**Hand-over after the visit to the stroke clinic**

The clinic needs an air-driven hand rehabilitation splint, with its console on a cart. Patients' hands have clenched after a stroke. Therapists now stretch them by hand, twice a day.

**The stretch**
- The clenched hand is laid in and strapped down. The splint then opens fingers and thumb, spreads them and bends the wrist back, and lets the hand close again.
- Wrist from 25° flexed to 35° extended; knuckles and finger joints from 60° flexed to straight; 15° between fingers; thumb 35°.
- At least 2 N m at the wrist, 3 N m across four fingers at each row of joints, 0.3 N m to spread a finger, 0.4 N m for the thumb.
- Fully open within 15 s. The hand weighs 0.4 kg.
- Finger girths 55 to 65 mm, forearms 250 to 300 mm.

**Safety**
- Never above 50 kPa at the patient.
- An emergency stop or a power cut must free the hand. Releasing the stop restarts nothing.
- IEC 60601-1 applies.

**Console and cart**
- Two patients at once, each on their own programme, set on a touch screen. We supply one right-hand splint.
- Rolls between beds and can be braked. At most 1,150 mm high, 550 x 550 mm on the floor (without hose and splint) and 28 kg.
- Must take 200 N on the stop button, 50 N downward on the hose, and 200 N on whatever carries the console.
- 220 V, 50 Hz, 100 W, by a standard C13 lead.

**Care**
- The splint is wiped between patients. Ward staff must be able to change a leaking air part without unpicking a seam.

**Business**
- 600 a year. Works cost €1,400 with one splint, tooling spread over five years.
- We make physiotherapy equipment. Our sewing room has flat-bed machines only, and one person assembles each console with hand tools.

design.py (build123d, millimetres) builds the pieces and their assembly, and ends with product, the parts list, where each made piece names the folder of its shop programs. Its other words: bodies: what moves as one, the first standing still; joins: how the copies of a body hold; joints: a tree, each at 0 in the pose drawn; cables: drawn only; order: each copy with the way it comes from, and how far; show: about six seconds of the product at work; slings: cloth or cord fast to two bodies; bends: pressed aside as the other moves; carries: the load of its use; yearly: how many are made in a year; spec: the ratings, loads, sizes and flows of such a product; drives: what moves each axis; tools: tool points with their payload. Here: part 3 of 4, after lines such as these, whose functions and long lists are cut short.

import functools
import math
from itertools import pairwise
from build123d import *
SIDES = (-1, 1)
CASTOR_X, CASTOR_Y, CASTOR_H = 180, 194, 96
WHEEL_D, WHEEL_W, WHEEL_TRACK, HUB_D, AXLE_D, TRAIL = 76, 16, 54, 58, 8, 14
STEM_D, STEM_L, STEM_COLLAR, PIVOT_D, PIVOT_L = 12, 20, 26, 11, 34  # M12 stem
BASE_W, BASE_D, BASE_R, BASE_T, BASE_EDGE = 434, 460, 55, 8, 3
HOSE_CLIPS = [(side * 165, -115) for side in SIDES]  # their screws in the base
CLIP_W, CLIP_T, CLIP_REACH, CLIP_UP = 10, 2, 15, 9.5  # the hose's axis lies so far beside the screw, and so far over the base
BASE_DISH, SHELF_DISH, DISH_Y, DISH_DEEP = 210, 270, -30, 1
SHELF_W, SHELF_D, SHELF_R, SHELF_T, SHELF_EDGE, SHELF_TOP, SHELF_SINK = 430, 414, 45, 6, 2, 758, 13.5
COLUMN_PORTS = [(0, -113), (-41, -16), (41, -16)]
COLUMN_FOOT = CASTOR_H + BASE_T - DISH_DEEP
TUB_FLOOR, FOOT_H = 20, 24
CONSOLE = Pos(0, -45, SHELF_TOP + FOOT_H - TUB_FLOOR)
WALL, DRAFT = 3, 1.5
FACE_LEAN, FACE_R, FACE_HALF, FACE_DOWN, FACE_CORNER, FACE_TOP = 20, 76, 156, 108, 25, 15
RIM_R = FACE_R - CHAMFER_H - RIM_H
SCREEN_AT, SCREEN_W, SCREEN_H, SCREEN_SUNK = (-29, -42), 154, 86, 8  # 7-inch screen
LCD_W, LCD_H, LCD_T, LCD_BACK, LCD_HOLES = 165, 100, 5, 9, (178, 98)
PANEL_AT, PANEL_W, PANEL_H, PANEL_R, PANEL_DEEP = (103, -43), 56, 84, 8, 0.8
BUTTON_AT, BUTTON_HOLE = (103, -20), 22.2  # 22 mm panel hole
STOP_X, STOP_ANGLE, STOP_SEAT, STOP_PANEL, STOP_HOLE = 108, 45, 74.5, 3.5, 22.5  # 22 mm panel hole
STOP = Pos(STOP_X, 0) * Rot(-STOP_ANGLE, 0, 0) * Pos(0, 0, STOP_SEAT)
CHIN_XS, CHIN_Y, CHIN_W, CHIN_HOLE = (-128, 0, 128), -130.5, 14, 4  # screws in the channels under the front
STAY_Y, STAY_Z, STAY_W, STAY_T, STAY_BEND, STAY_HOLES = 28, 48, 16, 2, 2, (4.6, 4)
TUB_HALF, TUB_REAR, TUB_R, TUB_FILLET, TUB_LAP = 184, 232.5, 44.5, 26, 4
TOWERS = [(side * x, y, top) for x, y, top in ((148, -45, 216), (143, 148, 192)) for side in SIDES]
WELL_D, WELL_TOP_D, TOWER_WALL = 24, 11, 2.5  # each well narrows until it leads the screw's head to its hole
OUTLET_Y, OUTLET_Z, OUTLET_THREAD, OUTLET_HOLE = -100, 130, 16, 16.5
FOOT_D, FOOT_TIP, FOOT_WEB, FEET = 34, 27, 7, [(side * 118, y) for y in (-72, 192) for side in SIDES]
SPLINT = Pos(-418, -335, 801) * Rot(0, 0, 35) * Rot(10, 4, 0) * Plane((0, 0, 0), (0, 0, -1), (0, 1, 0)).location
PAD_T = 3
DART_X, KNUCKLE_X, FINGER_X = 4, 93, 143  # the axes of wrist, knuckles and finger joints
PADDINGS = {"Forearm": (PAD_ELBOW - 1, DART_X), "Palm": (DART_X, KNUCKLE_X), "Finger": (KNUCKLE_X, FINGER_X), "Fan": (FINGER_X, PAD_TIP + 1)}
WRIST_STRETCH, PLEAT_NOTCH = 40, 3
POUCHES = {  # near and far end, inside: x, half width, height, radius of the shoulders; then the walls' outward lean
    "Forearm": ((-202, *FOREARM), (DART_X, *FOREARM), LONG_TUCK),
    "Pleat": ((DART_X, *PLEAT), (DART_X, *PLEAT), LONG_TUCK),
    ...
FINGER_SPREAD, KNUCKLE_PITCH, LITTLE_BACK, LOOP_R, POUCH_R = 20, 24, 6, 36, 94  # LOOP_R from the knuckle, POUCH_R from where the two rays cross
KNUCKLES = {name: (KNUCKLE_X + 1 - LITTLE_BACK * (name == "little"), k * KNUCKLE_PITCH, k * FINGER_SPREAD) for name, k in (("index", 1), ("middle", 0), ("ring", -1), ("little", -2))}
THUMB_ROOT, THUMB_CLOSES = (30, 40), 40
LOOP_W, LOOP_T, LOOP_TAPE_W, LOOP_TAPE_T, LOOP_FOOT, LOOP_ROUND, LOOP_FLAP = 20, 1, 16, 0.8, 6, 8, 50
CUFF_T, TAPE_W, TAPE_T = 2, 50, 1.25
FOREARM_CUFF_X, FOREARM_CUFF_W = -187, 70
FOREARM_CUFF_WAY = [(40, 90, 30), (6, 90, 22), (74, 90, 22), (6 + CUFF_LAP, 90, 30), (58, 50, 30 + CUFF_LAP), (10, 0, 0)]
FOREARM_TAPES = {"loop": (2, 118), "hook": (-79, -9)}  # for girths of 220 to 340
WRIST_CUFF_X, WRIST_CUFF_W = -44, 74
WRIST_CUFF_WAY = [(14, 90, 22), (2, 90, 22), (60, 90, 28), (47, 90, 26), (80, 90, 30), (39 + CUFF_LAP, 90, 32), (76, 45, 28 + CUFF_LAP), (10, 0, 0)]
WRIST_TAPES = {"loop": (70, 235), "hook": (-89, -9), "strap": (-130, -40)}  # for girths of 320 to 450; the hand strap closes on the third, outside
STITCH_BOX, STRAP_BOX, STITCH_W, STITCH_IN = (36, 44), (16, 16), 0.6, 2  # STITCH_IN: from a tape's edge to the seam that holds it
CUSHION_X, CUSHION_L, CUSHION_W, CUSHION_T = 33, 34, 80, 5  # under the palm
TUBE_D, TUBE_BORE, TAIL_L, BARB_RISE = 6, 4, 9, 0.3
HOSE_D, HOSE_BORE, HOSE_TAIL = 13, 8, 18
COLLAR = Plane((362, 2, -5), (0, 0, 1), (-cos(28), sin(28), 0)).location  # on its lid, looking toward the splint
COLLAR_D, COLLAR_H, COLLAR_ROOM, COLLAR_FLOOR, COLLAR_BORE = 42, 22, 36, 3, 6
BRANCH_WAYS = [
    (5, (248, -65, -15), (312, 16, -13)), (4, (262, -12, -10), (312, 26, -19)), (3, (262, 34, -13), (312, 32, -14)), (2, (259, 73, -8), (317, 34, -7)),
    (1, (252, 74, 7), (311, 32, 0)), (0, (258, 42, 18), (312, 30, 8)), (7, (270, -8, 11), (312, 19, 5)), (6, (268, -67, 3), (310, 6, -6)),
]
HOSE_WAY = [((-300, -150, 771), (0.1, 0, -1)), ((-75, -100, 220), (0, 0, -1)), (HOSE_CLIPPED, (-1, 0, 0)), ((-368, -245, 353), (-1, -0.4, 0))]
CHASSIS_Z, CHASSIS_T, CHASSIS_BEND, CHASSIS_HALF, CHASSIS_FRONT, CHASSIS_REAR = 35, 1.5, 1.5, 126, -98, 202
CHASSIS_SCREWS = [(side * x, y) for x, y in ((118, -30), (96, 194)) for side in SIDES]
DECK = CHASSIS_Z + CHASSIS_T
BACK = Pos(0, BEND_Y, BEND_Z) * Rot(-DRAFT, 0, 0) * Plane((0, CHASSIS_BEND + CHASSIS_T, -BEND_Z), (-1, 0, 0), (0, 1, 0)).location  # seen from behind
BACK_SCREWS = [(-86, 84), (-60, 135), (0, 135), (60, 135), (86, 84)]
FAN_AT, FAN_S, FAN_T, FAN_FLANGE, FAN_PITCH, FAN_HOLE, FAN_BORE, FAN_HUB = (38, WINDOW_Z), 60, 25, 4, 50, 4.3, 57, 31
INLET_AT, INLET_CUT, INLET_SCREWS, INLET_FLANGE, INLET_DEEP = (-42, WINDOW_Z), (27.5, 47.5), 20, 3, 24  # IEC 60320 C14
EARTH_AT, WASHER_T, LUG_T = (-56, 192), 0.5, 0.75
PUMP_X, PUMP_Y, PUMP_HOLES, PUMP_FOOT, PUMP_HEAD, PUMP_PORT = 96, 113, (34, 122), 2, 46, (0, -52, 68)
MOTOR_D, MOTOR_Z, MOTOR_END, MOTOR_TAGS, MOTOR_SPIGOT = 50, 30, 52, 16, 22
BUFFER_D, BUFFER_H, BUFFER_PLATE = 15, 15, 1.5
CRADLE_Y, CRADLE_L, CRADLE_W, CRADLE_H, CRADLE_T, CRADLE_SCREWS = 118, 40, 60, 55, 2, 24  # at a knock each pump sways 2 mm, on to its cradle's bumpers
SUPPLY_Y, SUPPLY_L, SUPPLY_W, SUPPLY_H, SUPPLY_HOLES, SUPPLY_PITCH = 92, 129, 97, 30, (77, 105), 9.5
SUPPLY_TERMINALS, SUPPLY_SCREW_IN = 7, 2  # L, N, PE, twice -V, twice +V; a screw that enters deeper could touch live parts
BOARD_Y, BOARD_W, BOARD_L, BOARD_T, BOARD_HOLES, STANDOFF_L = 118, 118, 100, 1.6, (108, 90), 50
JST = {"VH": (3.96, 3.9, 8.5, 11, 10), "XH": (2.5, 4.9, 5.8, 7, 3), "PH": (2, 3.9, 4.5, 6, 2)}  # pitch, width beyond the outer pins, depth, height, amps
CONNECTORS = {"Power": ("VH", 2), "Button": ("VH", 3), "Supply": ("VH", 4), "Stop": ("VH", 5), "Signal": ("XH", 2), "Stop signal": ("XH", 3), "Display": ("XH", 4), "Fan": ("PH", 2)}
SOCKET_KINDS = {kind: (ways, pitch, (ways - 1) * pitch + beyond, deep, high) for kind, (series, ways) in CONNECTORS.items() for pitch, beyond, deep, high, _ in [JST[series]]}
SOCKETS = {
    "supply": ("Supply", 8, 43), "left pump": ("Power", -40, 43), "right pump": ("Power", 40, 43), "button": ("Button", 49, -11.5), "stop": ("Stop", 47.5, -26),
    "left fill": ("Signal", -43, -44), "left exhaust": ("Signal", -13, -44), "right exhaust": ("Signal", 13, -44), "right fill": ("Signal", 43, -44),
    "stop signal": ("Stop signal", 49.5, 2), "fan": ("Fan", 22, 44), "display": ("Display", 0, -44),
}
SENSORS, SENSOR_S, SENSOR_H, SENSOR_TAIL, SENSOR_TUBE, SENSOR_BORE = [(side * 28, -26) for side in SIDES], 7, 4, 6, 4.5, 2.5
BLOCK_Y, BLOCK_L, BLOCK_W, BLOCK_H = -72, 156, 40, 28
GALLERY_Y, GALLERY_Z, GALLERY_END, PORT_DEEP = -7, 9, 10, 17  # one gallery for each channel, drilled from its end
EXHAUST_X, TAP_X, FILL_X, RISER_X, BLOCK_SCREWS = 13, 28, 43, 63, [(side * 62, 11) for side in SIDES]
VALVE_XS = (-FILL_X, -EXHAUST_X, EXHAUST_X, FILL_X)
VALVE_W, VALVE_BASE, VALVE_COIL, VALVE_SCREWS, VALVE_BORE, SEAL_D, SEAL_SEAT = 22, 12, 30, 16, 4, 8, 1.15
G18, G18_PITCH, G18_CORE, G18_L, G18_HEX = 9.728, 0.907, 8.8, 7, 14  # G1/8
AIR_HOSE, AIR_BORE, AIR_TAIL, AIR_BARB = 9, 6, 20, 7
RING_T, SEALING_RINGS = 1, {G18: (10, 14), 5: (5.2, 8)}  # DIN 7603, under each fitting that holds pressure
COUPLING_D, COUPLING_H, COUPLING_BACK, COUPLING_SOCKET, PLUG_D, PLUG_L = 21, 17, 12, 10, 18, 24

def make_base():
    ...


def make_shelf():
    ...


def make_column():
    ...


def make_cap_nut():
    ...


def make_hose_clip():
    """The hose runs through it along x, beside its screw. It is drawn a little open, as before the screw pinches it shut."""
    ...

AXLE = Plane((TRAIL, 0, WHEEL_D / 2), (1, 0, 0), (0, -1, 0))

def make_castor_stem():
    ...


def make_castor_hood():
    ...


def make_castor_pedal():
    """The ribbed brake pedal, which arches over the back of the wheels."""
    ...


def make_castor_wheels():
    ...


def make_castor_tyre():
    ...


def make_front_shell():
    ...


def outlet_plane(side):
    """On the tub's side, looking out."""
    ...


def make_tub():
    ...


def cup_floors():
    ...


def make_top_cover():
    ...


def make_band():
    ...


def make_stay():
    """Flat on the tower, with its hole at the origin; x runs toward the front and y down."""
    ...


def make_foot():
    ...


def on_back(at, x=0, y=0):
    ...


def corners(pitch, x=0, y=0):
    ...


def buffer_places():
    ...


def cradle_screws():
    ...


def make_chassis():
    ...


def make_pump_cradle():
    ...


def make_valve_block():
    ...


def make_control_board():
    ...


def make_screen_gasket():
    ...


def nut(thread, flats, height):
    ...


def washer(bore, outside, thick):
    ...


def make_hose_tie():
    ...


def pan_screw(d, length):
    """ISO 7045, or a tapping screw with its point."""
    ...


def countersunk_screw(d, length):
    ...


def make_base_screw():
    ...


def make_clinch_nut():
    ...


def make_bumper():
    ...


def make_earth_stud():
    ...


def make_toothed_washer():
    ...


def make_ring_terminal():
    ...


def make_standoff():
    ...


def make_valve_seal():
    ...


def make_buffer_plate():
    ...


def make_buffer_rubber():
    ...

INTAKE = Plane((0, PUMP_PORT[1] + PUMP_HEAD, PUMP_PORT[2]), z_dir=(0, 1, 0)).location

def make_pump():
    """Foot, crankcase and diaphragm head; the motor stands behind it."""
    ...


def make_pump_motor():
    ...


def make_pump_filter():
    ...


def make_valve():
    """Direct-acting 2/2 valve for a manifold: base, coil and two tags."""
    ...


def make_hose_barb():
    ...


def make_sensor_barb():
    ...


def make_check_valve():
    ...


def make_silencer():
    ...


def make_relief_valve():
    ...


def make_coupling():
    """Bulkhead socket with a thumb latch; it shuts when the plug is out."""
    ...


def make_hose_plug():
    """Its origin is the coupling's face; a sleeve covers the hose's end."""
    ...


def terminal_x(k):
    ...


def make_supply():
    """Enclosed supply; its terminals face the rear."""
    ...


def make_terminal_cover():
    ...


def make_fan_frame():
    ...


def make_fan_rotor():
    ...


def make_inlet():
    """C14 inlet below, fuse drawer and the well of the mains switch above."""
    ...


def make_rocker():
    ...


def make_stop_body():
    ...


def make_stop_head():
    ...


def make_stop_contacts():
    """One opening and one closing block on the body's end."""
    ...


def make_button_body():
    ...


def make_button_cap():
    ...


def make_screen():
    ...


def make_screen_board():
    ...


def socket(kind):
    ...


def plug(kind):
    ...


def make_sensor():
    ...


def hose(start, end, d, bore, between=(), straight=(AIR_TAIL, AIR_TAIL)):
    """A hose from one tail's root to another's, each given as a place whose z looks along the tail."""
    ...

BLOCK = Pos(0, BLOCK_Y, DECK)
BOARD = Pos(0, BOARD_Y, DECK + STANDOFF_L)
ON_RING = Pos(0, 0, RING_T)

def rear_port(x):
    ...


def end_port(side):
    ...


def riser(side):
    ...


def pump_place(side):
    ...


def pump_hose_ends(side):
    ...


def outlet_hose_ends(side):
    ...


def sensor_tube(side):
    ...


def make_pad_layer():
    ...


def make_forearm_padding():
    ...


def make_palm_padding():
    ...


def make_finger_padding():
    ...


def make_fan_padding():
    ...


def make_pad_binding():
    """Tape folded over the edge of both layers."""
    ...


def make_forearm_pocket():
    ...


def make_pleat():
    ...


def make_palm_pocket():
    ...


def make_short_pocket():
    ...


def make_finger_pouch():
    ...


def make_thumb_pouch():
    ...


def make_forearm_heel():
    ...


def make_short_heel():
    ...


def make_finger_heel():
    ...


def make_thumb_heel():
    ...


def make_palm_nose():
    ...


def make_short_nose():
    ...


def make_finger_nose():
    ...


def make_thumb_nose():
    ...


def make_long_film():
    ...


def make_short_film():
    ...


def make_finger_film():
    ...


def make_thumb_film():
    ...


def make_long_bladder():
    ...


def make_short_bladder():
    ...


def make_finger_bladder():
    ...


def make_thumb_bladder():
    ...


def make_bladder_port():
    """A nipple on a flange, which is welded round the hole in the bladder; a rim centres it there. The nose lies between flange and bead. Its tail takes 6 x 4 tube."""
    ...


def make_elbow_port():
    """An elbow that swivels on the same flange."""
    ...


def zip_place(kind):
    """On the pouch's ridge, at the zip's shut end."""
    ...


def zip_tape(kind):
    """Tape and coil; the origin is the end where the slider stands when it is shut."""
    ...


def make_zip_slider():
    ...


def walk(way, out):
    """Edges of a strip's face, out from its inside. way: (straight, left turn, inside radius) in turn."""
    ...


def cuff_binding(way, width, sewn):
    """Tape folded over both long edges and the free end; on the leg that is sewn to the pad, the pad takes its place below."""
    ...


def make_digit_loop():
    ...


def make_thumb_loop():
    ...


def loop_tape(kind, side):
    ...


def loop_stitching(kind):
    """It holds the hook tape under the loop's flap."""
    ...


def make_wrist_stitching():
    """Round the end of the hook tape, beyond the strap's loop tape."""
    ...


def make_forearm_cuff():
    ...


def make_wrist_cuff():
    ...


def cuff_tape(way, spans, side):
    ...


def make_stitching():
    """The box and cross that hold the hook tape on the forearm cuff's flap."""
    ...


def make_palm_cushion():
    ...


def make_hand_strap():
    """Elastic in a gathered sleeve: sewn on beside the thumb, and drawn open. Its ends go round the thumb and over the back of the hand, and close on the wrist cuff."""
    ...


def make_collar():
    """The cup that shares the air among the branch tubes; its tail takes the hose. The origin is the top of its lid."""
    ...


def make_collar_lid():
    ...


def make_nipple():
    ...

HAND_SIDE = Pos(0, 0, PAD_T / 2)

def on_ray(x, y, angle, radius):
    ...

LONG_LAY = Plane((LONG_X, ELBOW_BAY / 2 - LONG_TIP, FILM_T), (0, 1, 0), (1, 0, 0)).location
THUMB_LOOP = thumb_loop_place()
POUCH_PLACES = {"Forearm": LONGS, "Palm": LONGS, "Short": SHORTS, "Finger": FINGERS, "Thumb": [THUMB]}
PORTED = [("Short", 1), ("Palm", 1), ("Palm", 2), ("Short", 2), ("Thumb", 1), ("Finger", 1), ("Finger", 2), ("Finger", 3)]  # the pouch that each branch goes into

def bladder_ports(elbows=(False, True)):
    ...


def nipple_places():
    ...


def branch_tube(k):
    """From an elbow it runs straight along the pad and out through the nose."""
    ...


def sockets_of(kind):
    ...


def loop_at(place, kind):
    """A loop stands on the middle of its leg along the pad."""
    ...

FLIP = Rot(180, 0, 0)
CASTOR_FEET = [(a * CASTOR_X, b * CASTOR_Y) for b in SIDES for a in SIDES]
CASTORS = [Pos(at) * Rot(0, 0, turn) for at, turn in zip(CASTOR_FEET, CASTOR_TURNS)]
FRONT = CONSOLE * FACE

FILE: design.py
SCREEN = FRONT * Pos(*SCREEN_AT, FACE_R - SCREEN_SUNK)
BUTTON = FRONT * Pos(*BUTTON_AT, FACE_R - PANEL_DEEP)
OUTLETS = [CONSOLE * outlet_plane(side).location for side in SIDES]
PUMPS = [CONSOLE * pump_place(side) for side in SIDES]
CRADLES = [CONSOLE * Pos(side * PUMP_X, CRADLE_Y, DECK) for side in SIDES]
BUFFERS = [CONSOLE * Pos(x, y, DECK) for x, y in buffer_places()]
VALVES = [CONSOLE * BLOCK * Pos(x, 0, BLOCK_H) for x in VALVE_XS]
SUPPLY = CONSOLE * Pos(0, SUPPLY_Y, DECK)
FAN = CONSOLE * on_back(FAN_AT) * Pos(0, 0, -CHASSIS_T) * FLIP
INLET = CONSOLE * on_back(INLET_AT)
EARTH = CONSOLE * Pos(*EARTH_AT, DECK)
TERMINALS = [EARTH * Pos(0, 0, WASHER_T), EARTH * Pos(0, 0, WASHER_T + LUG_T) * Rot(0, 0, -50)]
LAYERS = [SPLINT, SPLINT * FLIP]
FOREARM_CUFF = SPLINT * Plane((FOREARM_CUFF_X, 11, PAD_T / 2 + CUFF_T + 58), (0, -1, 0), (1, 0, 0)).location
WRIST_CUFF = SPLINT * Plane((WRIST_CUFF_X, 10, PAD_T / 2 + CUFF_T), (0, 1, 0), (1, 0, 0)).location
PLACED = {kind: [SPLINT * at for at in places] for kind, places in POUCH_PLACES.items()}
ZIP_PLACES = {kind: [at * zip_place(kind) for at in places] for kind, places in PLACED.items()}
DIGIT_LOOPS = [loop_at(on_ray(*ray, LOOP_R), "Digit") for ray in KNUCKLES.values()]
FLAP = walk(FOREARM_CUFF_WAY, CUFF_T)[8]

if __name__ == "__main__":
    stem, hood, pedal, wheels, tyre = make_castor_stem(), make_castor_hood(), make_castor_pedal(), make_castor_wheels(), make_castor_tyre()
    valve, pump, motor, cartridge, slider = make_valve(), make_pump(), make_pump_motor(), make_pump_filter(), make_zip_slider()
    assembly = Compound(children=[
        Pos(0, 0, CASTOR_H) * make_base(),  # Base-1
        *[Pos(at) * stem for at in CASTOR_FEET],  # Castor stem
        *[at * hood for at in CASTORS],  # Castor hood
        *[at * pedal for at in CASTORS],  # Castor pedal
        *[at * wheels for at in CASTORS],  # Castor wheels
        *[at * Pos(0, side * (WHEEL_TRACK - WHEEL_W) / 2) * tyre for at in CASTORS for side in SIDES],  # Castor tyre
        *[Pos(x, y, CASTOR_H + BASE_T) * make_cap_nut() for x, y in CASTOR_FEET],  # Cap nut
        *[Pos(x, y, CASTOR_H + BASE_T) * make_hose_clip() for x, y in HOSE_CLIPS],  # Hose clip
        *[Pos(x, y, CASTOR_H + BASE_T + CLIP_T) * pan_screw(4, 10) for x, y in HOSE_CLIPS],  # Clip screw
        Pos(0, 0, COLUMN_FOOT) * make_column(),  # Column-1
        *[Pos(x, y, CASTOR_H) * FLIP * make_base_screw() for x, y in COLUMN_PORTS],  # Base screw
        Pos(0, 0, SHELF_TOP - SHELF_T) * make_shelf(),  # Shelf-1
        *[Pos(x, y, SHELF_TOP - DISH_DEEP) * countersunk_screw(6, 25) for x, y in COLUMN_PORTS],  # Shelf screw

        CONSOLE * make_tub(),  # Tub-1
        *[CONSOLE * Pos(x, y, TUB_FLOOR - FOOT_H) * make_foot() for x, y in FEET],  # Foot
        *[CONSOLE * Pos(x, y, TUB_FLOOR - FOOT_WEB) * FLIP * pan_screw(4.2, 19) for x, y in FEET],  # Foot screw
        FRONT * make_front_shell(),  # Front shell-1
        *[FRONT * Pos(x, CHIN_Y, RIM_R + TUB_LAP - WALL) * FLIP * pan_screw(3.5, 13) for x in CHIN_XS],  # Shell screw

        *[FRONT * Pos(x, STAY_Y, STAY_Z - STAY_T) * FLIP * pan_screw(3.5, 13) for x, _, _ in TOWERS[:2]],  # Shell screw
        *[CONSOLE * Pos(x, y, DECK) * pan_screw(3.5, 13) for x, y in CHASSIS_SCREWS],  # Shell screw
        *[CONSOLE * Plane(at, (0, -1, 0), (1, 0, 0)).location * make_stay() for at in TOWERS[:2]],  # Stay
        CONSOLE * make_top_cover(),  # Top cover-1
        *[CONSOLE * Pos(x, y, top - TOWER_WALL) * FLIP * pan_screw(4.2, 16) for x, y, top in TOWERS],  # Cover screw
        CONSOLE * make_band(),  # Band-1
        *[CONSOLE * Pos(x, y, z - 2) * FLIP * pan_screw(2.9, 9.5) for x, y, z in cup_floors()],  # Small screw
        SCREEN * make_screen_gasket(),  # Screen gasket-1
        SCREEN * make_screen(),  # Screen-1
        SCREEN * make_screen_board(),  # Screen board-1
        *[SCREEN * Pos(x, y, -LCD_BACK - BOARD_T) * FLIP * pan_screw(2.9, 9.5) for x, y in corners(LCD_HOLES)],  # Small screw
        BUTTON * make_button_body(),  # Power button-1
        BUTTON * make_button_cap(),  # Power button cap-1
        BUTTON * Pos(0, 0, -WALL) * FLIP * nut(22, 25, 3),  # Power button nut-1
        FRONT * STOP * make_stop_body(),  # Stop body-1
        FRONT * STOP * make_stop_head(),  # Stop head-1
        FRONT * STOP * Pos(0, 0, -STOP_PANEL) * FLIP * nut(22, 26, 5),  # Stop nut-1
        FRONT * STOP * make_stop_contacts(),  # Stop contacts-1
        *[at * make_coupling() for at in OUTLETS],  # Coupling
        *[at * Pos(0, 0, -WALL) * FLIP * nut(OUTLET_THREAD, 19, 4) for at in OUTLETS],  # Coupling nut
        OUTLETS[0] * Pos(0, 0, COUPLING_H) * make_hose_plug(),  # Hose plug-1

        CONSOLE * make_chassis(),  # Chassis-1
        *[CONSOLE * BACK * Pos(x, y, WALL) * pan_screw(3, 8) for x, y in BACK_SCREWS],  # Back screw
        *[at * make_pump_cradle() for at in CRADLES],  # Pump cradle
        *[at * Pos(side * CRADLE_W / 2, 0, BUFFER_H + MOTOR_Z) * Rot(0, side * 90, 0) * make_bumper() for at in CRADLES for side in SIDES],  # Bumper
        *[at * make_buffer_rubber() for at in BUFFERS],  # Buffer
        *[at * end * make_buffer_plate() for at in BUFFERS for end in (Pos(), Pos(0, 0, BUFFER_H) * FLIP)],  # Buffer plate
        *[at * Pos(0, 0, -CHASSIS_T) * FLIP * pan_screw(4, 6) for at in BUFFERS],  # Buffer screw
        *[at * Pos(0, 0, BUFFER_H + PUMP_FOOT) * pan_screw(4, 6) for at in BUFFERS],  # Buffer screw
        *[at * pump for at in PUMPS],  # Pump
        *[at * motor for at in PUMPS],  # Pump motor
        *[at * INTAKE * cartridge for at in PUMPS],  # Pump filter
        CONSOLE * BLOCK * make_valve_block(),  # Valve block-1
        *[CONSOLE * BLOCK * Pos(x, y, -CHASSIS_T) * FLIP * pan_screw(4, 10) for x, y in BLOCK_SCREWS],  # Block screw
        *[at * valve for at in VALVES[::3]],  # Fill valve
        *[at * valve for at in VALVES[1:3]],  # Exhaust valve
        *[at * Pos(0, side * GALLERY_Y, -SEAL_SEAT / 2) * make_valve_seal() for at in VALVES for side in SIDES],  # Valve seal
        *[at * Pos(0, side * VALVE_SCREWS, VALVE_BASE) * pan_screw(3, 20) for at in VALVES for side in SIDES],  # Valve screw
        *[CONSOLE * rear_port(side * FILL_X) * ON_RING * make_check_valve() for side in SIDES],  # Check valve
        *[CONSOLE * rear_port(side * EXHAUST_X) * make_silencer() for side in SIDES],  # Silencer
        *[CONSOLE * rear_port(side * TAP_X) * ON_RING * make_sensor_barb() for side in SIDES],  # Sensor barb
        *[CONSOLE * riser(side) * ON_RING * make_hose_barb() for side in SIDES],  # Hose barb
        *[CONSOLE * end_port(side) * ON_RING * make_relief_valve() for side in SIDES],  # Relief valve
        *[CONSOLE * at * washer(*SEALING_RINGS[G18], RING_T) for side in SIDES for at in (rear_port(side * FILL_X), riser(side), end_port(side))],  # Sealing ring
        *[CONSOLE * rear_port(side * TAP_X) * washer(*SEALING_RINGS[5], RING_T) for side in SIDES],  # Small sealing ring
        CONSOLE * hose(*pump_hose_ends(-1), AIR_HOSE, AIR_BORE),  # Left pump hose-1
        CONSOLE * hose(*pump_hose_ends(1), AIR_HOSE, AIR_BORE),  # Right pump hose-1
        CONSOLE * hose(*outlet_hose_ends(-1), AIR_HOSE, AIR_BORE),  # Left outlet hose-1
        CONSOLE * hose(*outlet_hose_ends(1), AIR_HOSE, AIR_BORE),  # Right outlet hose-1
        *[CONSOLE * end * Pos(0, 0, 5) * make_hose_tie() for ends in (pump_hose_ends, outlet_hose_ends) for side in SIDES for end in ends(side)],  # Hose tie
        CONSOLE * sensor_tube(-1),  # Left sensor tube-1
        CONSOLE * sensor_tube(1),  # Right sensor tube-1
        SUPPLY * make_supply(),  # Supply-1
        SUPPLY * make_terminal_cover(),  # Terminal cover-1
        *[SUPPLY * Pos(x, y, -CHASSIS_T) * FLIP * washer(3.2, 7, WASHER_T) for x, y in corners(SUPPLY_HOLES)],  # Supply washer
        *[SUPPLY * Pos(x, y, -CHASSIS_T - WASHER_T) * FLIP * pan_screw(3, 4) for x, y in corners(SUPPLY_HOLES)],  # Supply screw
        *[CONSOLE * Pos(x, y, DECK) * make_standoff() for x, y in corners(BOARD_HOLES, 0, BOARD_Y)],  # Standoff
        *[CONSOLE * Pos(x, y, CHASSIS_Z) * FLIP * pan_screw(3, 6) for x, y in corners(BOARD_HOLES, 0, BOARD_Y)],  # M3 screw
        CONSOLE * BOARD * make_control_board(),  # Control board-1
        *[CONSOLE * BOARD * Pos(x, y, BOARD_T) * pan_screw(3, 6) for x, y in corners(BOARD_HOLES)],  # M3 screw
        *[CONSOLE * Pos(x, y, DECK + CRADLE_T) * pan_screw(3, 6) for x, y in cradle_screws()],  # M3 screw
        *[CONSOLE * BOARD * Pos(x, y, BOARD_T) * make_sensor() for x, y in SENSORS],  # Pressure sensor
        *[at * socket("Power") for at in sockets_of("Power")],  # Power socket
        *[at * plug("Power") for at in sockets_of("Power")],  # Power plug
        *[at * socket("Signal") for at in sockets_of("Signal")],  # Signal socket
        *[at * plug("Signal") for at in sockets_of("Signal")],  # Signal plug
        *[at * socket("Display") for at in sockets_of("Display")],  # Display socket
        *[at * plug("Display") for at in sockets_of("Display")],  # Display plug
        *[at * socket("Button") for at in sockets_of("Button")],  # Button socket
        *[at * plug("Button") for at in sockets_of("Button")],  # Button plug
        *[at * socket("Supply") for at in sockets_of("Supply")],  # Supply socket
        *[at * plug("Supply") for at in sockets_of("Supply")],  # Supply plug
        *[at * socket("Stop") for at in sockets_of("Stop")],  # Stop socket
        *[at * plug("Stop") for at in sockets_of("Stop")],  # Stop plug
        *[at * socket("Stop signal") for at in sockets_of("Stop signal")],  # Stop signal socket
        *[at * plug("Stop signal") for at in sockets_of("Stop signal")],  # Stop signal plug
        *[at * socket("Fan") for at in sockets_of("Fan")],  # Fan socket
        *[at * plug("Fan") for at in sockets_of("Fan")],  # Fan plug
        FAN * make_fan_frame(),  # Fan-1
        FAN * make_fan_rotor(),  # Fan rotor-1
        *[CONSOLE * on_back(FAN_AT, x, y) * pan_screw(4.8, 9.5) for x, y in corners((FAN_PITCH, FAN_PITCH))],  # Fan screw
        INLET * make_inlet(),  # Mains inlet-1
        INLET * make_rocker(),  # Mains rocker-1
        *[INLET * Pos(side * INLET_SCREWS, 0, -CHASSIS_T) * FLIP * make_clinch_nut() for side in SIDES],  # Clinch nut
        *[CONSOLE * BACK * Pos(x, y, -CHASSIS_T) * FLIP * make_clinch_nut() for x, y in BACK_SCREWS],  # Clinch nut
        *[CONSOLE * Pos(x, y, CHASSIS_Z) * FLIP * make_clinch_nut() for x, y in cradle_screws()],  # Clinch nut
        *[INLET * Pos(side * INLET_SCREWS, 0, INLET_FLANGE) * countersunk_screw(3, 8) for side in SIDES],  # Inlet screw
        EARTH * Pos(0, 0, -CHASSIS_T) * make_earth_stud(),  # Earth stud-1
        EARTH * make_toothed_washer(),  # Toothed washer-1
        *[at * make_ring_terminal() for at in TERMINALS],  # Ring terminal
        EARTH * Pos(0, 0, WASHER_T + 2 * LUG_T) * nut(4, 7, 3.2),  # Earth nut-1

        *[at * make_pad_layer() for at in LAYERS],  # Pad layer
        *[at * make_forearm_padding() for at in LAYERS],  # Forearm padding
        *[at * make_palm_padding() for at in LAYERS],  # Palm padding
        *[at * make_finger_padding() for at in LAYERS],  # Finger padding
        *[at * make_fan_padding() for at in LAYERS],  # Fan padding
        SPLINT * make_pad_binding(),  # Pad binding-1
        SPLINT * HAND_SIDE * Pos(CUSHION_X, 0) * make_palm_cushion(),  # Palm cushion-1
        SPLINT * make_hand_strap(),  # Hand strap-1
        FOREARM_CUFF * make_forearm_cuff(),  # Forearm cuff-1
        FOREARM_CUFF * cuff_binding(FOREARM_CUFF_WAY, FOREARM_CUFF_W, 2),  # Forearm cuff binding-1
        WRIST_CUFF * make_wrist_cuff(),  # Wrist cuff-1
        WRIST_CUFF * cuff_binding(WRIST_CUFF_WAY, WRIST_CUFF_W, 0),  # Wrist cuff binding-1
        FOREARM_CUFF * cuff_tape(FOREARM_CUFF_WAY, FOREARM_TAPES, "loop"),  # Forearm loop tape-1
        FOREARM_CUFF * cuff_tape(FOREARM_CUFF_WAY, FOREARM_TAPES, "hook"),  # Forearm hook tape-1
        FOREARM_CUFF * Plane(FLAP @ 1, FLAP % 1, (0, -1, 0)).location * Pos(-STITCH_BOX[0] / 2, 0) * make_stitching(),  # Stitching-1
        WRIST_CUFF * cuff_tape(WRIST_CUFF_WAY, WRIST_TAPES, "loop"),  # Wrist loop tape-1
        WRIST_CUFF * cuff_tape(WRIST_CUFF_WAY, WRIST_TAPES, "hook"),  # Wrist hook tape-1
        WRIST_CUFF * cuff_tape(WRIST_CUFF_WAY, WRIST_TAPES, "strap"),  # Strap loop tape-1
        WRIST_CUFF * make_wrist_stitching(),  # Wrist stitching-1
        *[at * make_forearm_pocket() for at in PLACED["Forearm"]],  # Forearm pocket
        *[at * make_forearm_heel() for at in PLACED["Forearm"]],  # Forearm heel
        *[at * make_pleat() for at in PLACED["Forearm"]],  # Pleat
        *[at * make_palm_pocket() for at in PLACED["Palm"]],  # Palm pocket
        *[at * make_palm_nose() for at in PLACED["Palm"]],  # Palm nose
        *[at * LONG_LAY * film for film in [make_long_film()] for at in PLACED["Palm"]],  # Long film
        *[at * LONG_LAY * film for film in [make_long_bladder()] for at in PLACED["Palm"]],  # Long bladder
        *[at * make_short_pocket() for at in PLACED["Short"]],  # Short pocket
        *[at * make_short_heel() for at in PLACED["Short"]],  # Short heel
        *[at * make_short_nose() for at in PLACED["Short"]],  # Short nose
        *[at * make_short_film() for at in PLACED["Short"]],  # Short film
        *[at * make_short_bladder() for at in PLACED["Short"]],  # Short bladder
        *[at * make_finger_pouch() for at in PLACED["Finger"]],  # Finger pouch
        *[at * make_finger_heel() for at in PLACED["Finger"]],  # Finger heel
        *[at * make_finger_nose() for at in PLACED["Finger"]],  # Finger nose
        *[at * make_finger_film() for at in PLACED["Finger"]],  # Finger film
        *[at * make_finger_bladder() for at in PLACED["Finger"]],  # Finger bladder
        *[at * make_thumb_pouch() for at in PLACED["Thumb"]],  # Thumb pouch
        *[at * make_thumb_heel() for at in PLACED["Thumb"]],  # Thumb heel
        *[at * make_thumb_nose() for at in PLACED["Thumb"]],  # Thumb nose
        *[at * make_thumb_film() for at in PLACED["Thumb"]],  # Thumb film
        *[at * make_thumb_bladder() for at in PLACED["Thumb"]],  # Thumb bladder
        *[SPLINT * at * make_bladder_port() for at in bladder_ports([False])],  # Bladder port
        *[SPLINT * at * make_elbow_port() for at in bladder_ports([True])],  # Elbow port
        *[at * zip_tape("Forearm") for at in ZIP_PLACES["Forearm"]],  # Long zip
        *[at * zip_tape("Palm") for at in ZIP_PLACES["Palm"] + ZIP_PLACES["Short"]],  # Fan zip
        *[at * zip_tape("Finger") for at in ZIP_PLACES["Finger"] + ZIP_PLACES["Thumb"]],  # Short zip
        *[at * slider for places in ZIP_PLACES.values() for at in places],  # Zip slider
        *[at * make_digit_loop() for at in DIGIT_LOOPS],  # Digit loop
        *[at * loop_tape("Digit", "loop") for at in DIGIT_LOOPS],  # Digit loop tape
        *[at * loop_tape("Digit", "hook") for at in DIGIT_LOOPS],  # Digit hook tape
        *[at * loop_stitching("Digit") for at in DIGIT_LOOPS],  # Digit stitching
        loop_at(THUMB_LOOP, "Thumb") * make_thumb_loop(),  # Thumb loop-1
        loop_at(THUMB_LOOP, "Thumb") * loop_tape("Thumb", "loop"),  # Thumb loop tape-1
        loop_at(THUMB_LOOP, "Thumb") * loop_tape("Thumb", "hook"),  # Thumb hook tape-1
        loop_at(THUMB_LOOP, "Thumb") * loop_stitching("Thumb"),  # Thumb stitching-1
        SPLINT * branch_tube(0),  # Branch tube A-1
        SPLINT * branch_tube(1),  # Branch tube B-1
        SPLINT * branch_tube(2),  # Branch tube C-1
        SPLINT * branch_tube(3),  # Branch tube D-1
        SPLINT * branch_tube(4),  # Branch tube E-1
        SPLINT * branch_tube(5),  # Branch tube F-1
        SPLINT * branch_tube(6),  # Branch tube G-1
        SPLINT * branch_tube(7),  # Branch tube H-1
        *[SPLINT * at * make_nipple() for at in nipple_places()],  # Nipple
        SPLINT * COLLAR * make_collar_lid(),  # Collar lid-1
        SPLINT * COLLAR * make_collar(),  # Collar-1
    ])


# ---- The product

def copies(piece, *numbers):
    return [f"{piece}-{k}" for k in numbers]


def first(piece, count):
    return copies(piece, *range(1, count + 1))


def connectors(half):
    """Every socket on the board, or every plug."""
    return [copy for kind in CONNECTORS for copy in first(f"{kind} {half}", len(sockets_of(kind)))]


def made(name, material, finish, **more):
    return {name: {"folder": name.lower().replace(" ", "_"), "material": material, "finish": finish, **more}}


def bought(what, *parts, **more):
    """One bought unit: its pieces as (name, material, finish, grams, threads...)."""
    return {name: {"bought": what, "material": material, "finish": finish, "grams": grams, **({"threads": list(threads)} if threads else {}), **more}
            for name, material, finish, grams, *threads in parts}


def thread(male, d, pitch, start, end, x=0, y=0):
    return {"male": male, "d": d, "pitch": pitch, "from": [x, y, start], "to": [x, y, end]}


def point(place, x=0, y=0, z=0):
    return [round(v, 3) for v in (place * Pos(x, y, z)).position]


def toward(place, x=0, y=0, z=1):
    return [round(v, 6) for v in ((place * Pos(x, y, z)).position - place.position).normalized()]


NAVY, BLACK_CLOTH, WHITE, GOLD = "#1b2438 fabric", "#17181b fabric", "#f4f4f2 paint", "#a9884e paint"
PIPE_THREAD = thread(True, G18, G18_PITCH, 0, -G18_L)
PUMP_INTAKE = {"male": False, "d": G18, "pitch": G18_PITCH, "from": point(INTAKE), "to": point(INTAKE, z=-G18_L - 2)}
TUBES = [f"Branch tube {letter}" for letter in "ABCDEFGH"]
HANDS = ("Left", "Right")
ARCHES = {"Forearm": "Forearm pocket", "Palm": "Palm pocket", "Short": "Short pocket", "Finger": "Finger pouch", "Thumb": "Thumb pouch"}
ENDS = {kind: [f"{kind} {name}" for name, (x, *_) in zip(("heel", "nose"), POUCHES[kind][:2]) if x != DART_X] for kind in ARCHES}
BLADDERS = {"Palm": "Long", "Short": "Short", "Finger": "Finger", "Thumb": "Thumb"}
CLOTH = ["Pad layer", *[f"{kind} padding" for kind in PADDINGS], "Forearm cuff", "Wrist cuff", "Digit loop", "Thumb loop", "Pleat", *ARCHES.values(), *[end for ends in ENDS.values() for end in ends]]
AIRTIGHT = [f"{kind} {sheet}" for kind in BLADDERS.values() for sheet in ("film", "bladder")]

PIECES = {
    **made("Base", "mild steel S235", WHITE), **made("Shelf", "aluminium 6061-T6", WHITE), **made("Column", "aluminium 6063-T6", "aluminium"), **made("Cap nut", "brass C360", "chrome"),
    **made("Tub", "ABS V0", GOLD), **made("Band", "ABS V0", GOLD), **made("Front shell", "ABS V0", "#f4f4f2 plastic"), **made("Top cover", "ABS V0", "#f4f4f2 plastic"),
    **made("Stay", "galvanised steel DX51D", "zinc steel"), **made("Chassis", "galvanised steel DX51D", "zinc steel"), **made("Pump cradle", "galvanised steel DX51D", "zinc steel"),
    **made("Valve block", "aluminium 6061-T6", "aluminium"), **made("Control board", "FR4", "green plastic"), **made("Screen gasket", "foam", "black foam"),
    **made("Collar", "brass C360", "brass"), **made("Collar lid", "brass C360", "brass"), **made("Nipple", "brass C360", "brass"), **made("Palm cushion", "fabric", NAVY),
    **{name: entry for piece in CLOTH for name, entry in made(piece, "fabric", NAVY, flexible=True).items()},
    **{name: entry for piece in AIRTIGHT for name, entry in made(piece, "fabric", "#222a3c fabric", flexible=True).items()},
    **bought("twin-wheel medical castor 75 mm, M12 stem, brake, 60 kg",
             ("Castor stem", "steel", "zinc steel", 50, thread(True, STEM_D, 1.75, CASTOR_H, CASTOR_H + STEM_L)), ("Castor hood", "PA6", "#c9c7bd plastic", 75),
             ("Castor pedal", "PA6", "#4b4a36 plastic", 11), ("Castor wheels", "PA6", "#cfd0cf plastic", 80), ("Castor tyre", "TPU", "#26282b rubber", 33)),
    **bought("rubber-lined steel hose clip 13 mm, for M4 screw", ("Hose clip", "steel", "zinc steel", 8)),
    **bought("tapered rubber foot 34 x 24", ("Foot", "rubber", "black rubber", 17)),
    **bought("7-inch serial touch display 800 x 480, 24 V 4 W", ("Screen", "glass", "#1f2322 plastic", 150), ("Screen board", "FR4", "green plastic", 90)),
    **bought("panel push button 22 mm, latching, 24 V 5 A",
             ("Power button", "stainless steel 304", "chrome", 29, thread(True, 22, 1, 0, -16)), ("Power button cap", "stainless steel 304", "stainless steel", 4),
             ("Power button nut", "brass", "nickel", 5, thread(False, 22, 1, 0, 3))),
    **bought("emergency stop button 22 mm, 40 mm head, twist release, 1 NO + 1 NC, 24 V 6 A",
             ("Stop body", "zinc", "chrome", 30, thread(True, 22, 1.5, 0, -13)), ("Stop head", "PA6", "#9c1424 plastic", 14),
             ("Stop nut", "PA6", "grey plastic", 4, thread(False, 22, 1.5, 0, 5)), ("Stop contacts", "PA6", "grey plastic", 26)),
    **bought("quick coupling, 5 mm bore, M16 bulkhead, with shut-off and hose plug", ("Coupling", "brass", "chrome", 48, thread(True, OUTLET_THREAD, 1, 0, -COUPLING_BACK)),
             ("Coupling nut", "brass", "nickel", 4, thread(False, OUTLET_THREAD, 1, 0, 4)), ("Hose plug", "acetal (POM)", "white plastic", 5)),
    **bought("silicone gel pump mount 15 x 15, 4 N/mm, tapped M4 x 5 at both ends", ("Buffer", "silicone", "black rubber", 2.4), ("Buffer plate", "steel", "zinc steel", 2.3, thread(False, 4, 0.7, 0, 5))),
    **bought("oil-free diaphragm air pump with motor, 24 V 30 W, 20 L/min, 1 bar", ("Pump", "PA6-GF30", "black plastic", 260, PUMP_INTAKE), ("Pump motor", "steel", "zinc steel", 480)),
    **bought("intake filter G1/8, 5 um", ("Pump filter", "PP", "#3c6fb0 plastic", 12, PIPE_THREAD)),
    **bought("solenoid valve 2/2, closed at rest, manifold mount, 4 mm, 24 V 3 W", ("Fill valve", "PPS-GF40", "black plastic", 95)),
    **bought("solenoid valve 2/2, open at rest, manifold mount, 4 mm, 24 V 3 W", ("Exhaust valve", "PPS-GF40", "dark grey plastic", 95)),
    **bought("check valve G1/8 with 6 mm hose tail", ("Check valve", "brass", "nickel", 26, PIPE_THREAD)),
    **bought("sintered silencer G1/8", ("Silencer", "brass", "brass", 11, PIPE_THREAD)),
    **bought("spring relief valve G1/8, opens at 0.48 bar within 0.02, shuts by 0.43", ("Relief valve", "brass", "brass", 24, PIPE_THREAD)),
    **bought("hose barb fitting G1/8, hose 6 mm", ("Hose barb", "brass", "brass", 13, PIPE_THREAD)),
    **bought("hose barb fitting M5 x 6, hose 2.5 mm", ("Sensor barb", "brass", "brass", 3, thread(True, 5, 0.8, 0, -6))),
    **bought("flat sealing ring DIN 7603 10 x 14 x 1", ("Sealing ring", "copper", "copper", 0.7)),
    **bought("flat sealing ring DIN 7603 5 x 8 x 1", ("Small sealing ring", "copper", "copper", 0.3)),
    **bought("cable tie 2.5 x 100, nylon, 80 N", ("Hose tie", "PA6", "white plastic", 0.3), flexible=True),
    **{name: entry for hand in HANDS for part, d, bore, grams in (("pump hose", AIR_HOSE, AIR_BORE, 6), ("outlet hose", AIR_HOSE, AIR_BORE, 5), ("sensor tube", SENSOR_TUBE, SENSOR_BORE, 3))
       for name, entry in bought(f"silicone tube {d} x {bore}, cut for the {hand.lower()} {part}", (f"{hand} {part}", "silicone", "#e4e6e2 rubber", grams), tube=d).items()},
    **bought("medical enclosed power supply, 220 V to 24 V 108 W, 4.5 A, 129 x 97 x 30",
             ("Supply", "aluminium", "aluminium", 340, *[thread(False, 3, 0.5, 0, SUPPLY_SCREW_IN, x, y) for x, y in corners(SUPPLY_HOLES)]), ("Terminal cover", "PC", "clear", 2)),
    **bought("hexagon standoff M3 x 50, female-female", ("Standoff", "brass", "brass", 10, thread(False, 3, 0.5, 0, 8), thread(False, 3, 0.5, STANDOFF_L, STANDOFF_L - 8))),
    **bought("gauge pressure sensor XGZP6859D, 0 to 100 kPa, 5 V, I2C, with hose tail", ("Pressure sensor", "PPS-GF40", "black plastic", 1)),
    **{name: entry for kind, (series, ways) in CONNECTORS.items()
       for name, entry in bought(f"keyed connector JST {series}, {ways} ways, {JST[series][-1]} A", (f"{kind} socket", "PA6", "white plastic", 0.5), (f"{kind} plug", "PA6", "#e8e2cc plastic", 0.4)).items()},
    **bought("axial fan 60 x 60 x 25, 24 V 2 W, 38 m3/h", ("Fan", "PBT-GF30", "black plastic", 38), ("Fan rotor", "PBT-GF30", "dark grey plastic", 26)),
    **bought("IEC appliance inlet with switch and fuse, C14, 10 A, screwed, wired inside, fuse T 2 A", ("Mains inlet", "PA6", "black plastic", 28), ("Mains rocker", "PC", "red plastic", 1.5)),
    **bought("serrated lock washer DIN 6798 A 4.3", ("Toothed washer", "spring steel", "zinc steel", 0.15)),
    **bought("crimp ring terminal M4, 0.5-1.5 mm2", ("Ring terminal", "copper", "tin", 0.6)),
    **{name: entry for part, grams in (("Pad binding", 13), ("Forearm cuff binding", 7), ("Wrist cuff binding", 10))
       for name, entry in bought(f"binding tape 20 mm, cut for the {part.lower()}", (part, "fabric", BLACK_CLOTH, grams)).items()},
    **{name: entry for wide, parts in ((TAPE_W, (("Forearm loop", 2), ("Forearm hook", 1.2), ("Wrist loop", 2.7), ("Wrist hook", 1.3), ("Strap loop", 1.5))),
                                       (LOOP_TAPE_W, (("Digit loop", 0.2), ("Digit hook", 0.1), ("Thumb loop", 0.3), ("Thumb hook", 0.1)))) for part, grams in parts
       for name, entry in bought(f"hook-and-loop tape {wide} mm, cut for the {part.lower()} tape", (f"{part} tape", "fabric", BLACK_CLOTH, grams)).items()},
    **{name: entry for part, grams in (("Stitching", 0.06), ("Wrist stitching", 0.03), ("Digit stitching", 0.01), ("Thumb stitching", 0.01))
       for name, entry in bought(f"polyester sewing thread No. 40, for the {part.lower()}", (part, "fabric", BLACK_CLOTH, grams)).items()},
    **bought("elastic webbing 22 mm in a gathered cloth sleeve, with hook tape on both ends", ("Hand strap", "fabric", BLACK_CLOTH, 14)),
    **bought("nylon coil zip No. 3 with slider, cut to length",
             ("Long zip", "fabric", BLACK_CLOTH, 1.4), ("Fan zip", "fabric", BLACK_CLOTH, 1.1), ("Short zip", "fabric", BLACK_CLOTH, 0.7), ("Zip slider", "zinc", "nickel", 2.4)),
    **bought("weldable straight port with flange, bead and tail for 6 x 4 tube", ("Bladder port", "TPU", "black plastic", 0.3)),
    **bought("weldable swivel elbow port with flange and tail for 6 x 4 tube", ("Elbow port", "TPU", "black plastic", 0.6)),
    **{name: entry for tube in TUBES for name, entry in bought(f"PU tube 6 x 4, cut for branch {tube[-1]}", (tube, "TPU", "#141416 plastic", 3), tube=TUBE_D).items()},
    **{name: {"bought": size} for name, size in {
        "Base screw": "ISO4762 M8x30", "Foot screw": "TAPPING 4.2x19", "Cover screw": "TAPPING 4.2x16", "Fan screw": "TAPPING 4.8x9.5", "Shell screw": "TAPPING 3.5x13", "Small screw": "TAPPING 2.9x9.5",
        "Buffer screw": "ISO7045 M4x6", "Block screw": "ISO7045 M4x10", "Clip screw": "ISO7045 M4x10", "Valve screw": "ISO7045 M3x20", "M3 screw": "ISO7045 M3x6", "Inlet screw": "ISO10642 M3x8", "Clinch nut": "CLINCH M3",
        "Supply screw": "ISO7045 M3x4", "Supply washer": "ISO7089 M3", "Earth stud": "STUD M4x12", "Earth nut": "ISO4032 M4", "Valve seal": "ORING 5x1.5",
        "Back screw": "ISO7045 M3x8", "Bumper": "FOOT 10x3"}.items()},
    "Shelf screw": {"bought": "ISO10642 M6x25", "finish": "blackened steel"},
}

# Each loop with its tapes
LOOP_SETS = [[f"{kind} {part}-{k}" for part in ("loop", "loop tape", "hook tape", "stitching")] for kind, k in (*[("Digit", k) for k in range(1, 5)], ("Thumb", 1))]
# Each digit that spreads: its loop, the body that it turns on, its knuckle, which way it opens, and how far it closes
DIGITS = {
    "thumb": (LOOP_SETS[4], "hand", THUMB_ROOT, 1, THUMB_CLOSES),
    "index": (LOOP_SETS[0], "fingers", KNUCKLES["index"][:2], 1, FINGER_SPREAD),
    "ring": (LOOP_SETS[2], "fingers", KNUCKLES["ring"][:2], -1, FINGER_SPREAD),
    "little": (LOOP_SETS[3], "fingers", KNUCKLES["little"][:2], -1, 2 * FINGER_SPREAD),
}
EVERY_POUCH = [(kind, k) for kind, places in POUCH_PLACES.items() for k in range(1, len(places) + 1)]
ZIP_OF = dict(zip(EVERY_POUCH, first("Long zip", 2) + first("Fan zip", 4) + first("Short zip", 4)))
SLIDER_OF = dict(zip(EVERY_POUCH, first("Zip slider", 10)))
PORT_OF = dict(zip(sorted(PORTED, key=lambda pouch: pouch[0] == "Palm"), first("Bladder port", 6) + first("Elbow port", 2)))
LAYER_OF = {"Forearm": 2, "Palm": 2, "Short": 2, "Finger": 1, "Thumb": 1}
PADDING_UNDER = {"Forearm heel": "Forearm", "Short heel": "Palm", "Thumb heel": "Palm"}  # every other end lies on the fan's
CUFF_TAPES = {"Forearm": ["Forearm loop tape-1", "Forearm hook tape-1", "Stitching-1"], "Wrist": ["Wrist loop tape-1", "Wrist hook tape-1", "Strap loop tape-1", "Wrist stitching-1"]}
TUBE_COPIES = [f"{tube}-1" for tube in TUBES]
PADDING = {"hand": "Palm padding-1", "fingers": "Finger padding-1", "fingertips": "Fan padding-1"}
# Cloth that runs over several joints, by the two bodies at its ends; it counts with the body in its middle
SPANS = {
    ("frame", "fingertips"): [*first("Pad layer", 2), "Pad binding-1", *first("Long film", 2), *first("Long bladder", 2)],
    ("hand", "fingertips"): [*first("Palm pocket", 2), *first("Short pocket", 2), *first("Short film", 2), *first("Short bladder", 2)],
    ("thumb", "fingertips"): ["Thumb pouch-1", "Thumb film-1", "Thumb bladder-1"],
}


def sheets(kind, k):
    return [f"{BLADDERS[kind]} film-{k}", f"{BLADDERS[kind]} bladder-{k}"]


# Stop head, power button, mains rocker, fan rotor, brake pedals and zip sliders move within their bought units; they have no joints here
BODIES = {
    "frame": ["Base-1"],  # with the splint's forearm part, which in use the patient's arm holds and not the cart
    "hand": [*first("Palm padding", 2), "Palm cushion-1", "Hand strap-1", *first("Pleat", 2), *first("Short heel", 2)],
    "fingers": [*first("Finger padding", 2), *LOOP_SETS[1], *[part for parts in SPANS.values() for part in parts]],
    "fingertips": [*first("Fan padding", 2), *[part for k in (1, 2, 3) for part in (f"Finger pouch-{k}", f"Finger heel-{k}", *sheets("Finger", k))],
                   *[part for kind, k in PORTED for part in (f"{kind} nose-{k}", ZIP_OF[kind, k], SLIDER_OF[kind, k], PORT_OF[kind, k])],
                   *TUBE_COPIES, *first("Nipple", 8), "Collar lid-1", "Collar-1"],
    **{name: loop + ["Thumb heel-1"] * (name == "thumb") for name, (loop, *_) in DIGITS.items()},
    **{f"castor {k}": [f"Castor hood-{k}", f"Castor pedal-{k}"] for k in range(1, 5)},
    **{f"wheels {k}": [f"Castor wheels-{k}", *copies("Castor tyre", 2 * k - 1, 2 * k)] for k in range(1, 5)},
}

JOINS = [
    *[[foot, "Shelf-1", "rests"] for foot in first("Foot", 4)],
    *[[part, "Chassis-1", "press"] for part in (*first("Clinch nut", 11), "Earth stud-1")],
    *[[f"Bumper-{k}", f"Pump cradle-{(k + 1) // 2}", "glue"] for k in range(1, 5)],  # self-adhesive
    ["Screen gasket-1", "Front shell-1", "glue"],  # self-adhesive
    *[[f"Pump motor-{k}", f"Pump-{k}", "press"] for k in (1, 2)],  # it comes screwed on by the pump's maker
    *[[part, "Control board-1", "solder"] for part in (*first("Pressure sensor", 2), *connectors("socket"))],
    *[[f"{hand} {tube}-1", f"{end}-{k}", "press"] for k, hand in enumerate(HANDS, 1)
      for tube, ends in (("pump hose", ("Pump", "Check valve")), ("outlet hose", ("Hose barb", "Coupling")), ("sensor tube", ("Sensor barb", "Pressure sensor"))) for end in ends],
    *[[tie, f"{hand} {tube} hose-1", "tie"] for tie, (tube, hand) in zip(first("Hose tie", 8), [(tube, hand) for tube in ("pump", "outlet") for hand in HANDS for _ in SIDES])],
    *[[*first(f"{kind} padding", 2), "sew"] for kind in PADDINGS],
    *[["Pad binding-1", f"Pad layer-{k}", "sew"] for k in (1, 2)],
    *[[f"Pad layer-{k}", f"{kind} padding-{k}", "glue"] for k in (1, 2) for kind in ("Forearm", "Finger", "Fan")],  # laminated
    # A seam on a layer goes through its cloth and its padding.
    *[[f"{kind} padding-1", part, "sew"] for kind, parts in (("Forearm", ("Forearm cuff-1", "Wrist cuff-1")), ("Palm", ("Palm cushion-1", "Hand strap-1", "Thumb loop-1")), ("Finger", first("Digit loop", 4))) for part in parts],
    *[["Palm padding-2", part, "sew"] for part in first("Pleat", 2)],
    ["Thumb loop-1", "Thumb pouch-1", "sew"],
    *[[f"{cuff} cuff-1", part, "sew"] for cuff, tapes in CUFF_TAPES.items() for part in (f"{cuff} cuff binding-1", *tapes)],
    *[[loop, part, "sew"] for loop, *tapes in LOOP_SETS for part in tapes],
    *[[f"{ARCHES[kind]}-{k}", part, "sew"] for kind, k in EVERY_POUCH for part in (ZIP_OF[kind, k], *[f"{end}-{k}" for end in ENDS[kind]], f"Pad layer-{LAYER_OF[kind]}")],
    *[[f"{end}-{k}", f"{PADDING_UNDER.get(end, 'Fan')} padding-{LAYER_OF[kind]}", "sew"] for kind, k in EVERY_POUCH for end in ENDS[kind] if end != "Finger heel"],
    *[[heel, "Pad layer-1", "sew"] for heel in first("Finger heel", 3)],
    *[[f"{kind} nose-{k}", ZIP_OF[kind, k], "sew"] for kind, k in PORTED],  # the nose's seam runs over the zip's end
    *[[f"Pleat-{k}", f"{kind} pocket-{k}", "sew"] for k in (1, 2) for kind in ("Forearm", "Palm")],
    *[[sheets(*pouch)[0], part, "weld"] for pouch in PORTED for part in (sheets(*pouch)[1], PORT_OF[pouch])],
    *[[tube, end, "press"] for tube, pouch, way in zip(TUBE_COPIES, PORTED, BRANCH_WAYS) for end in (PORT_OF[pouch], f"Nipple-{way[0] + 1}")],
    *[[part, "Collar lid-1", "solder"] for part in (*first("Nipple", 8), "Collar-1")],
]

# The patient's joints are the pivots; the splint bends with them. The four knuckles are one hinge, and the finger joints another
JOINTS = [  # from the digits to the wrist
    # A digit turns at its knuckle, and is drawn fully open. As it closes, the pad gathers and the vented pouch is pressed flat between it and its neighbour.
    *[{"name": f"{name} spread", "type": "hinge", "on": body, "moves": name, "at": point(SPLINT, *knuckle), "axis": toward(SPLINT, z=way), "range": [-closes, 0], "flexes": PADDING[body],
       **({"after": {"ring spread": -FINGER_SPREAD}} if name == "little" else {})} for name, (loop, body, knuckle, way, closes) in DIGITS.items()],
    {"name": "finger joints", "type": "hinge", "on": "fingers", "moves": "fingertips", "at": point(SPLINT, FINGER_X), "axis": toward(SPLINT, 0, -1, 0),
     "range": [-80, 0], "flexes": PADDING["fingertips"]},
    {"name": "knuckles", "type": "hinge", "on": "hand", "moves": "fingers", "at": point(SPLINT, KNUCKLE_X), "axis": toward(SPLINT, 0, -1, 0),
     "range": [-70, 0], "flexes": PADDING["fingers"]},
    {"name": "wrist", "type": "hinge", "on": "frame", "moves": "hand", "at": point(SPLINT, DART_X), "axis": toward(SPLINT, 0, -1, 0),
     "range": [-30, WRIST_STRETCH], "flexes": PADDING["hand"]},
    *[{"name": f"swivel {k}", "type": "hinge", "on": "frame", "moves": f"castor {k}", "at": point(at, z=CASTOR_H), "axis": [0, 0, 1]} for k, at in enumerate(CASTORS, 1)],
    *[{"name": f"roll {k}", "type": "hinge", "on": f"castor {k}", "moves": f"wheels {k}", "at": point(at * AXLE.location), "axis": toward(at, 0, 1, 0)} for k, at in enumerate(CASTORS, 1)],
]

SLINGS = [
    *[[part, *ends] for ends, parts in SPANS.items() for part in parts],
    *[[part, "frame", "hand"] for part in first("Pleat", 2)],
    *[[part, "hand", "fingertips"] for part in copies("Fan zip", 3, 4)],
    ["Thumb heel-1", "thumb", "hand"],
    ["Short zip-4", "thumb", "fingertips"],
    *[[loop[0], name, body] for name, (loop, body, *_) in DIGITS.items()],
]

# Cloth and bladders fold under the hand strap, the fan's zips fold with the pad, and a digit that closes presses the zip of its vented pouch aside.
BENDS = [
    *[[part, "Hand strap-1"] for part in SPANS["frame", "fingertips"]],
    *[[fan_zip, part] for fan_zip in first("Fan zip", 4) for part in first("Finger padding", 2)],
    *[[ZIP_OF["Finger", k], part] for k, name in enumerate(("index", "ring", "little"), 1) for part in DIGITS[name][0]],
]

# The working pressure is 0.4 bar, which gives "rated"; the relief valve is open by 0.5 bar, which gives "peak".
# A filled pocket pushes with pressure x section x the depth of the section's middle below the pad:
#   wrist          0.04 x 2 x 1680 x 22.3                  = 3.0 N m, and 2.7 near 40 degrees, where the pleat goes taut
#   knuckles       0.04 x 2 x (1790 x 22.6 + 490 x 14.6)   = 3.8 N m; the palm and short pockets end the travel when they are straight
#   a finger       0.04 x 10 x 18 x 53                     = 0.38 N m: its pouch bears on 10 x 18 mm of it at least, 53 from its knuckle
#   the thumb      0.04 x 10 x 20 x 80                     = 0.64 N m; its loop is sewn to the pouch's flank, so the pouch stays between it and the hand
# The spreads end where the pad is stretched flat, as drawn. The hand's own tone bends all joints back.
# "by" names the two parts of the splint between which the bladders work.
# One pump fills all eight bladders, 2 L in about 11 s: the axes move together and have no drive each
DRIVES = [
    {"joint": "wrist", "by": ["Forearm pocket-1", PADDING["hand"]], "rated": 2.7, "peak": 3.4, "speed": 8},
    {"joint": "knuckles", "by": ["Palm padding-2", PADDING["fingers"]], "rated": 3.7, "peak": 4.6, "speed": 8},
    {"joint": "finger joints", "by": ["Short pocket-1", PADDING["fingertips"]], "rated": 4.5, "peak": 5.6, "speed": 8},
    *[{"joint": f"{name} spread", "by": [PADDING[body], loop[0]], "rated": rated, "peak": peak, "speed": 3 * closes // FINGER_SPREAD}
      for name, (loop, body, *_, closes) in DIGITS.items() for rated, peak in [(0.5, 0.6) if name == "thumb" else (0.35, 0.45)]],
]


def lead(colour, d, start, between, end):
    """One wire from terminal to terminal, each a place whose z looks out along the wire; between: points and ways in the console."""
    stops = [(point(start), toward(start)), *[(point(CONSOLE, *at), toward(CONSOLE, *way)) for at, way in between], (point(end), toward(end, z=-1))]
    return {"d": d, "finish": f"{colour} plastic", "through": [["frame", at, way] for at, way in stops]}


def harness(name, between, ends):
    """The wires from one of the board's plugs, side by side."""
    kind, x, y = SOCKETS[name]
    ways, pitch, _, _, high = SOCKET_KINDS[kind]
    shifts = [(k - (len(ends) - 1) / 2) * pitch for k in range(len(ends))]
    spread = (ways - 1) / (len(ends) - 1)  # a pair parts to the plug's outer ways
    return [lead(colour, 2 if CONNECTORS[kind][0] == "VH" else 1.4, CONSOLE * BOARD * Pos(x + spread * shift, y, BOARD_T + high + 3), [((u + shift, v, w), way) for (u, v, w), way in between], end)
            for colour, shift, end in zip(("red", "black", "yellow", "white"), shifts, ends)]


def supply_terminal(k):
    return SUPPLY * Pos(terminal_x(k), SUPPLY_L / 2 - 5, SUPPLY_H - 11.5) * Rot(-90, 0, 0)


def inlet_tab(x, y):
    return INLET * Pos(x, y, -INLET_DEEP - 8) * FLIP


FORWARD, BACKWARD, DOWN, UP = (0, -1, 0), (0, 1, 0), (0, 0, -1), (0, 0, 1)
# Rails and what hangs on them:
#   220 V 0.7 A: inlet (2 A fuse, switch) -> supply L, N, which has its own filter. Earth: inlet -> stud on the chassis -> supply PE.
#   24 V 4.5 A, limited by the supply: "supply" socket -> power button ("button") -> 1 A fuse -> display ("display", 0.2 A), fan ("fan", 0.1 A) and the 5 V converter.
#   24 V drive rail: through the stop's opening contact ("stop") -> each pump (1.25 A) on its own 2 A fuse and a driver that holds it to 1.65 A at start or stall,
#     and four valves (0.13 A each) on a 1 A fuse and a MOSFET each. All of it together takes 4.2 A at most.
#     Without it the fill valves shut and the exhaust valves open. The stop's closing contact ("stop signal") tells the controller, which must be restarted.
#   5 V 0.1 A: controller, watchdog, buzzer and the two pressure sensors, all on the board.
# A pump runs only while its fill valve is open, so it starts unloaded and always has the relief valve behind it.
CABLES = [
    lead("brown", 2.4, inlet_tab(5, 14), [((-40, 174, 84), (0.3, 0, -1))], supply_terminal(0)),
    lead("blue", 2.4, inlet_tab(-5, 14), [((-28, 175, 84), (0.4, 0, -1))], supply_terminal(1)),
    lead("#7fb030", 2.4, inlet_tab(0, -11.5), [((-34, 178, 70), (0.7, 0, -0.7)), ((-25, 188, 51), (0, 0.5, -0.9))], TERMINALS[0] * Pos(17, 0, 2.2) * Rot(0, 90, 0)),
    lead("#7fb030", 2.4, TERMINALS[1] * Pos(17, 0, 2.2) * Rot(0, 90, 0), [((-14, 174, 44), (1, 0, 0.3))], supply_terminal(2)),
    *harness("supply", [((7, 173, 114), BACKWARD), ((12, 183, 80), DOWN)], [supply_terminal(5), supply_terminal(4)]),
    *harness("fan", [((27, 184, 140), BACKWARD)], [FAN * Pos(x, -FAN_S / 2, FAN_T / 2) * Rot(90, 0, 0) for x in (1, -1)]),
    *[wire for side, hand, at in zip(SIDES, HANDS, PUMPS) for wire in harness(f"{hand.lower()} pump", [((side * 56, 172, 134), (side, 0.7, 0)), ((side * 88, 190, 112), (side * 0.3, 0.2, -1))],
                                                                             [at * Pos(x * MOTOR_TAGS / 2, MOTOR_END + 7, MOTOR_Z + 14) * Rot(-90, 0, 0) for x in SIDES])],
    *[wire for name, x, at in zip(("left fill", "left exhaust", "right exhaust", "right fill"), VALVE_XS, VALVES)
      for wire in harness(name, [((x, 10, 142), FORWARD)], [at * Pos(side * 4, 9, VALVE_BASE + VALVE_COIL + 6) for side in SIDES])],
    *harness("display", [((0, 10, 142), FORWARD), ((0, -100, 124), (0, -1, -0.3))], [SCREEN * Pos((k - 1.5) * 2.5, 8 - LCD_H / 2, -LCD_BACK - BOARD_T - 7) * FLIP for k in range(4)]),
    *harness("button", [((44, 50, 158), FORWARD), ((84, -90, 150), (0.3, -1, 0))], [BUTTON * Pos(side * 5.5, 0, -37) * FLIP for side in SIDES]),
    *harness("stop", [((56, 50, 154), FORWARD), ((98, -90, 162), (0.2, -1, 0))], [FRONT * STOP * Pos(-5, side * 12, -39) * FLIP for side in SIDES]),
    *harness("stop signal", [((66, 50, 170), FORWARD), ((110, -90, 164), (0.2, -1, 0))], [FRONT * STOP * Pos(5, side * 12, -39) * FLIP for side in SIDES]),
    # No cable but the air hose, 13 x 8, which is pushed on the barbs of plug and collar and follows the hand
    {"d": HOSE_D, "finish": "#141416 rubber", "through": [["frame", point(OUTLETS[0], z=COUPLING_H + PLUG_L), toward(OUTLETS[0])], *[["frame", at, way] for at, way in HOSE_WAY],
                                                          ["fingertips", point(SPLINT * COLLAR, z=-COLLAR_H), toward(SPLINT * COLLAR)]]},
]


def put(parts, way=UP, travel=40):
    return {"put": [parts] if isinstance(parts, str) else list(parts), "from": list(way), "travel": travel}


def each(parts, way=UP, travel=40):
    return [put(part, way, travel) for part in parts]


def laid(*parts, how="threaded"):
    return [{"put": [part], "in_place": how} for part in parts]


def group(name, base, *steps):
    return {"group": name, "steps": [{"put": [base]}, *steps]}
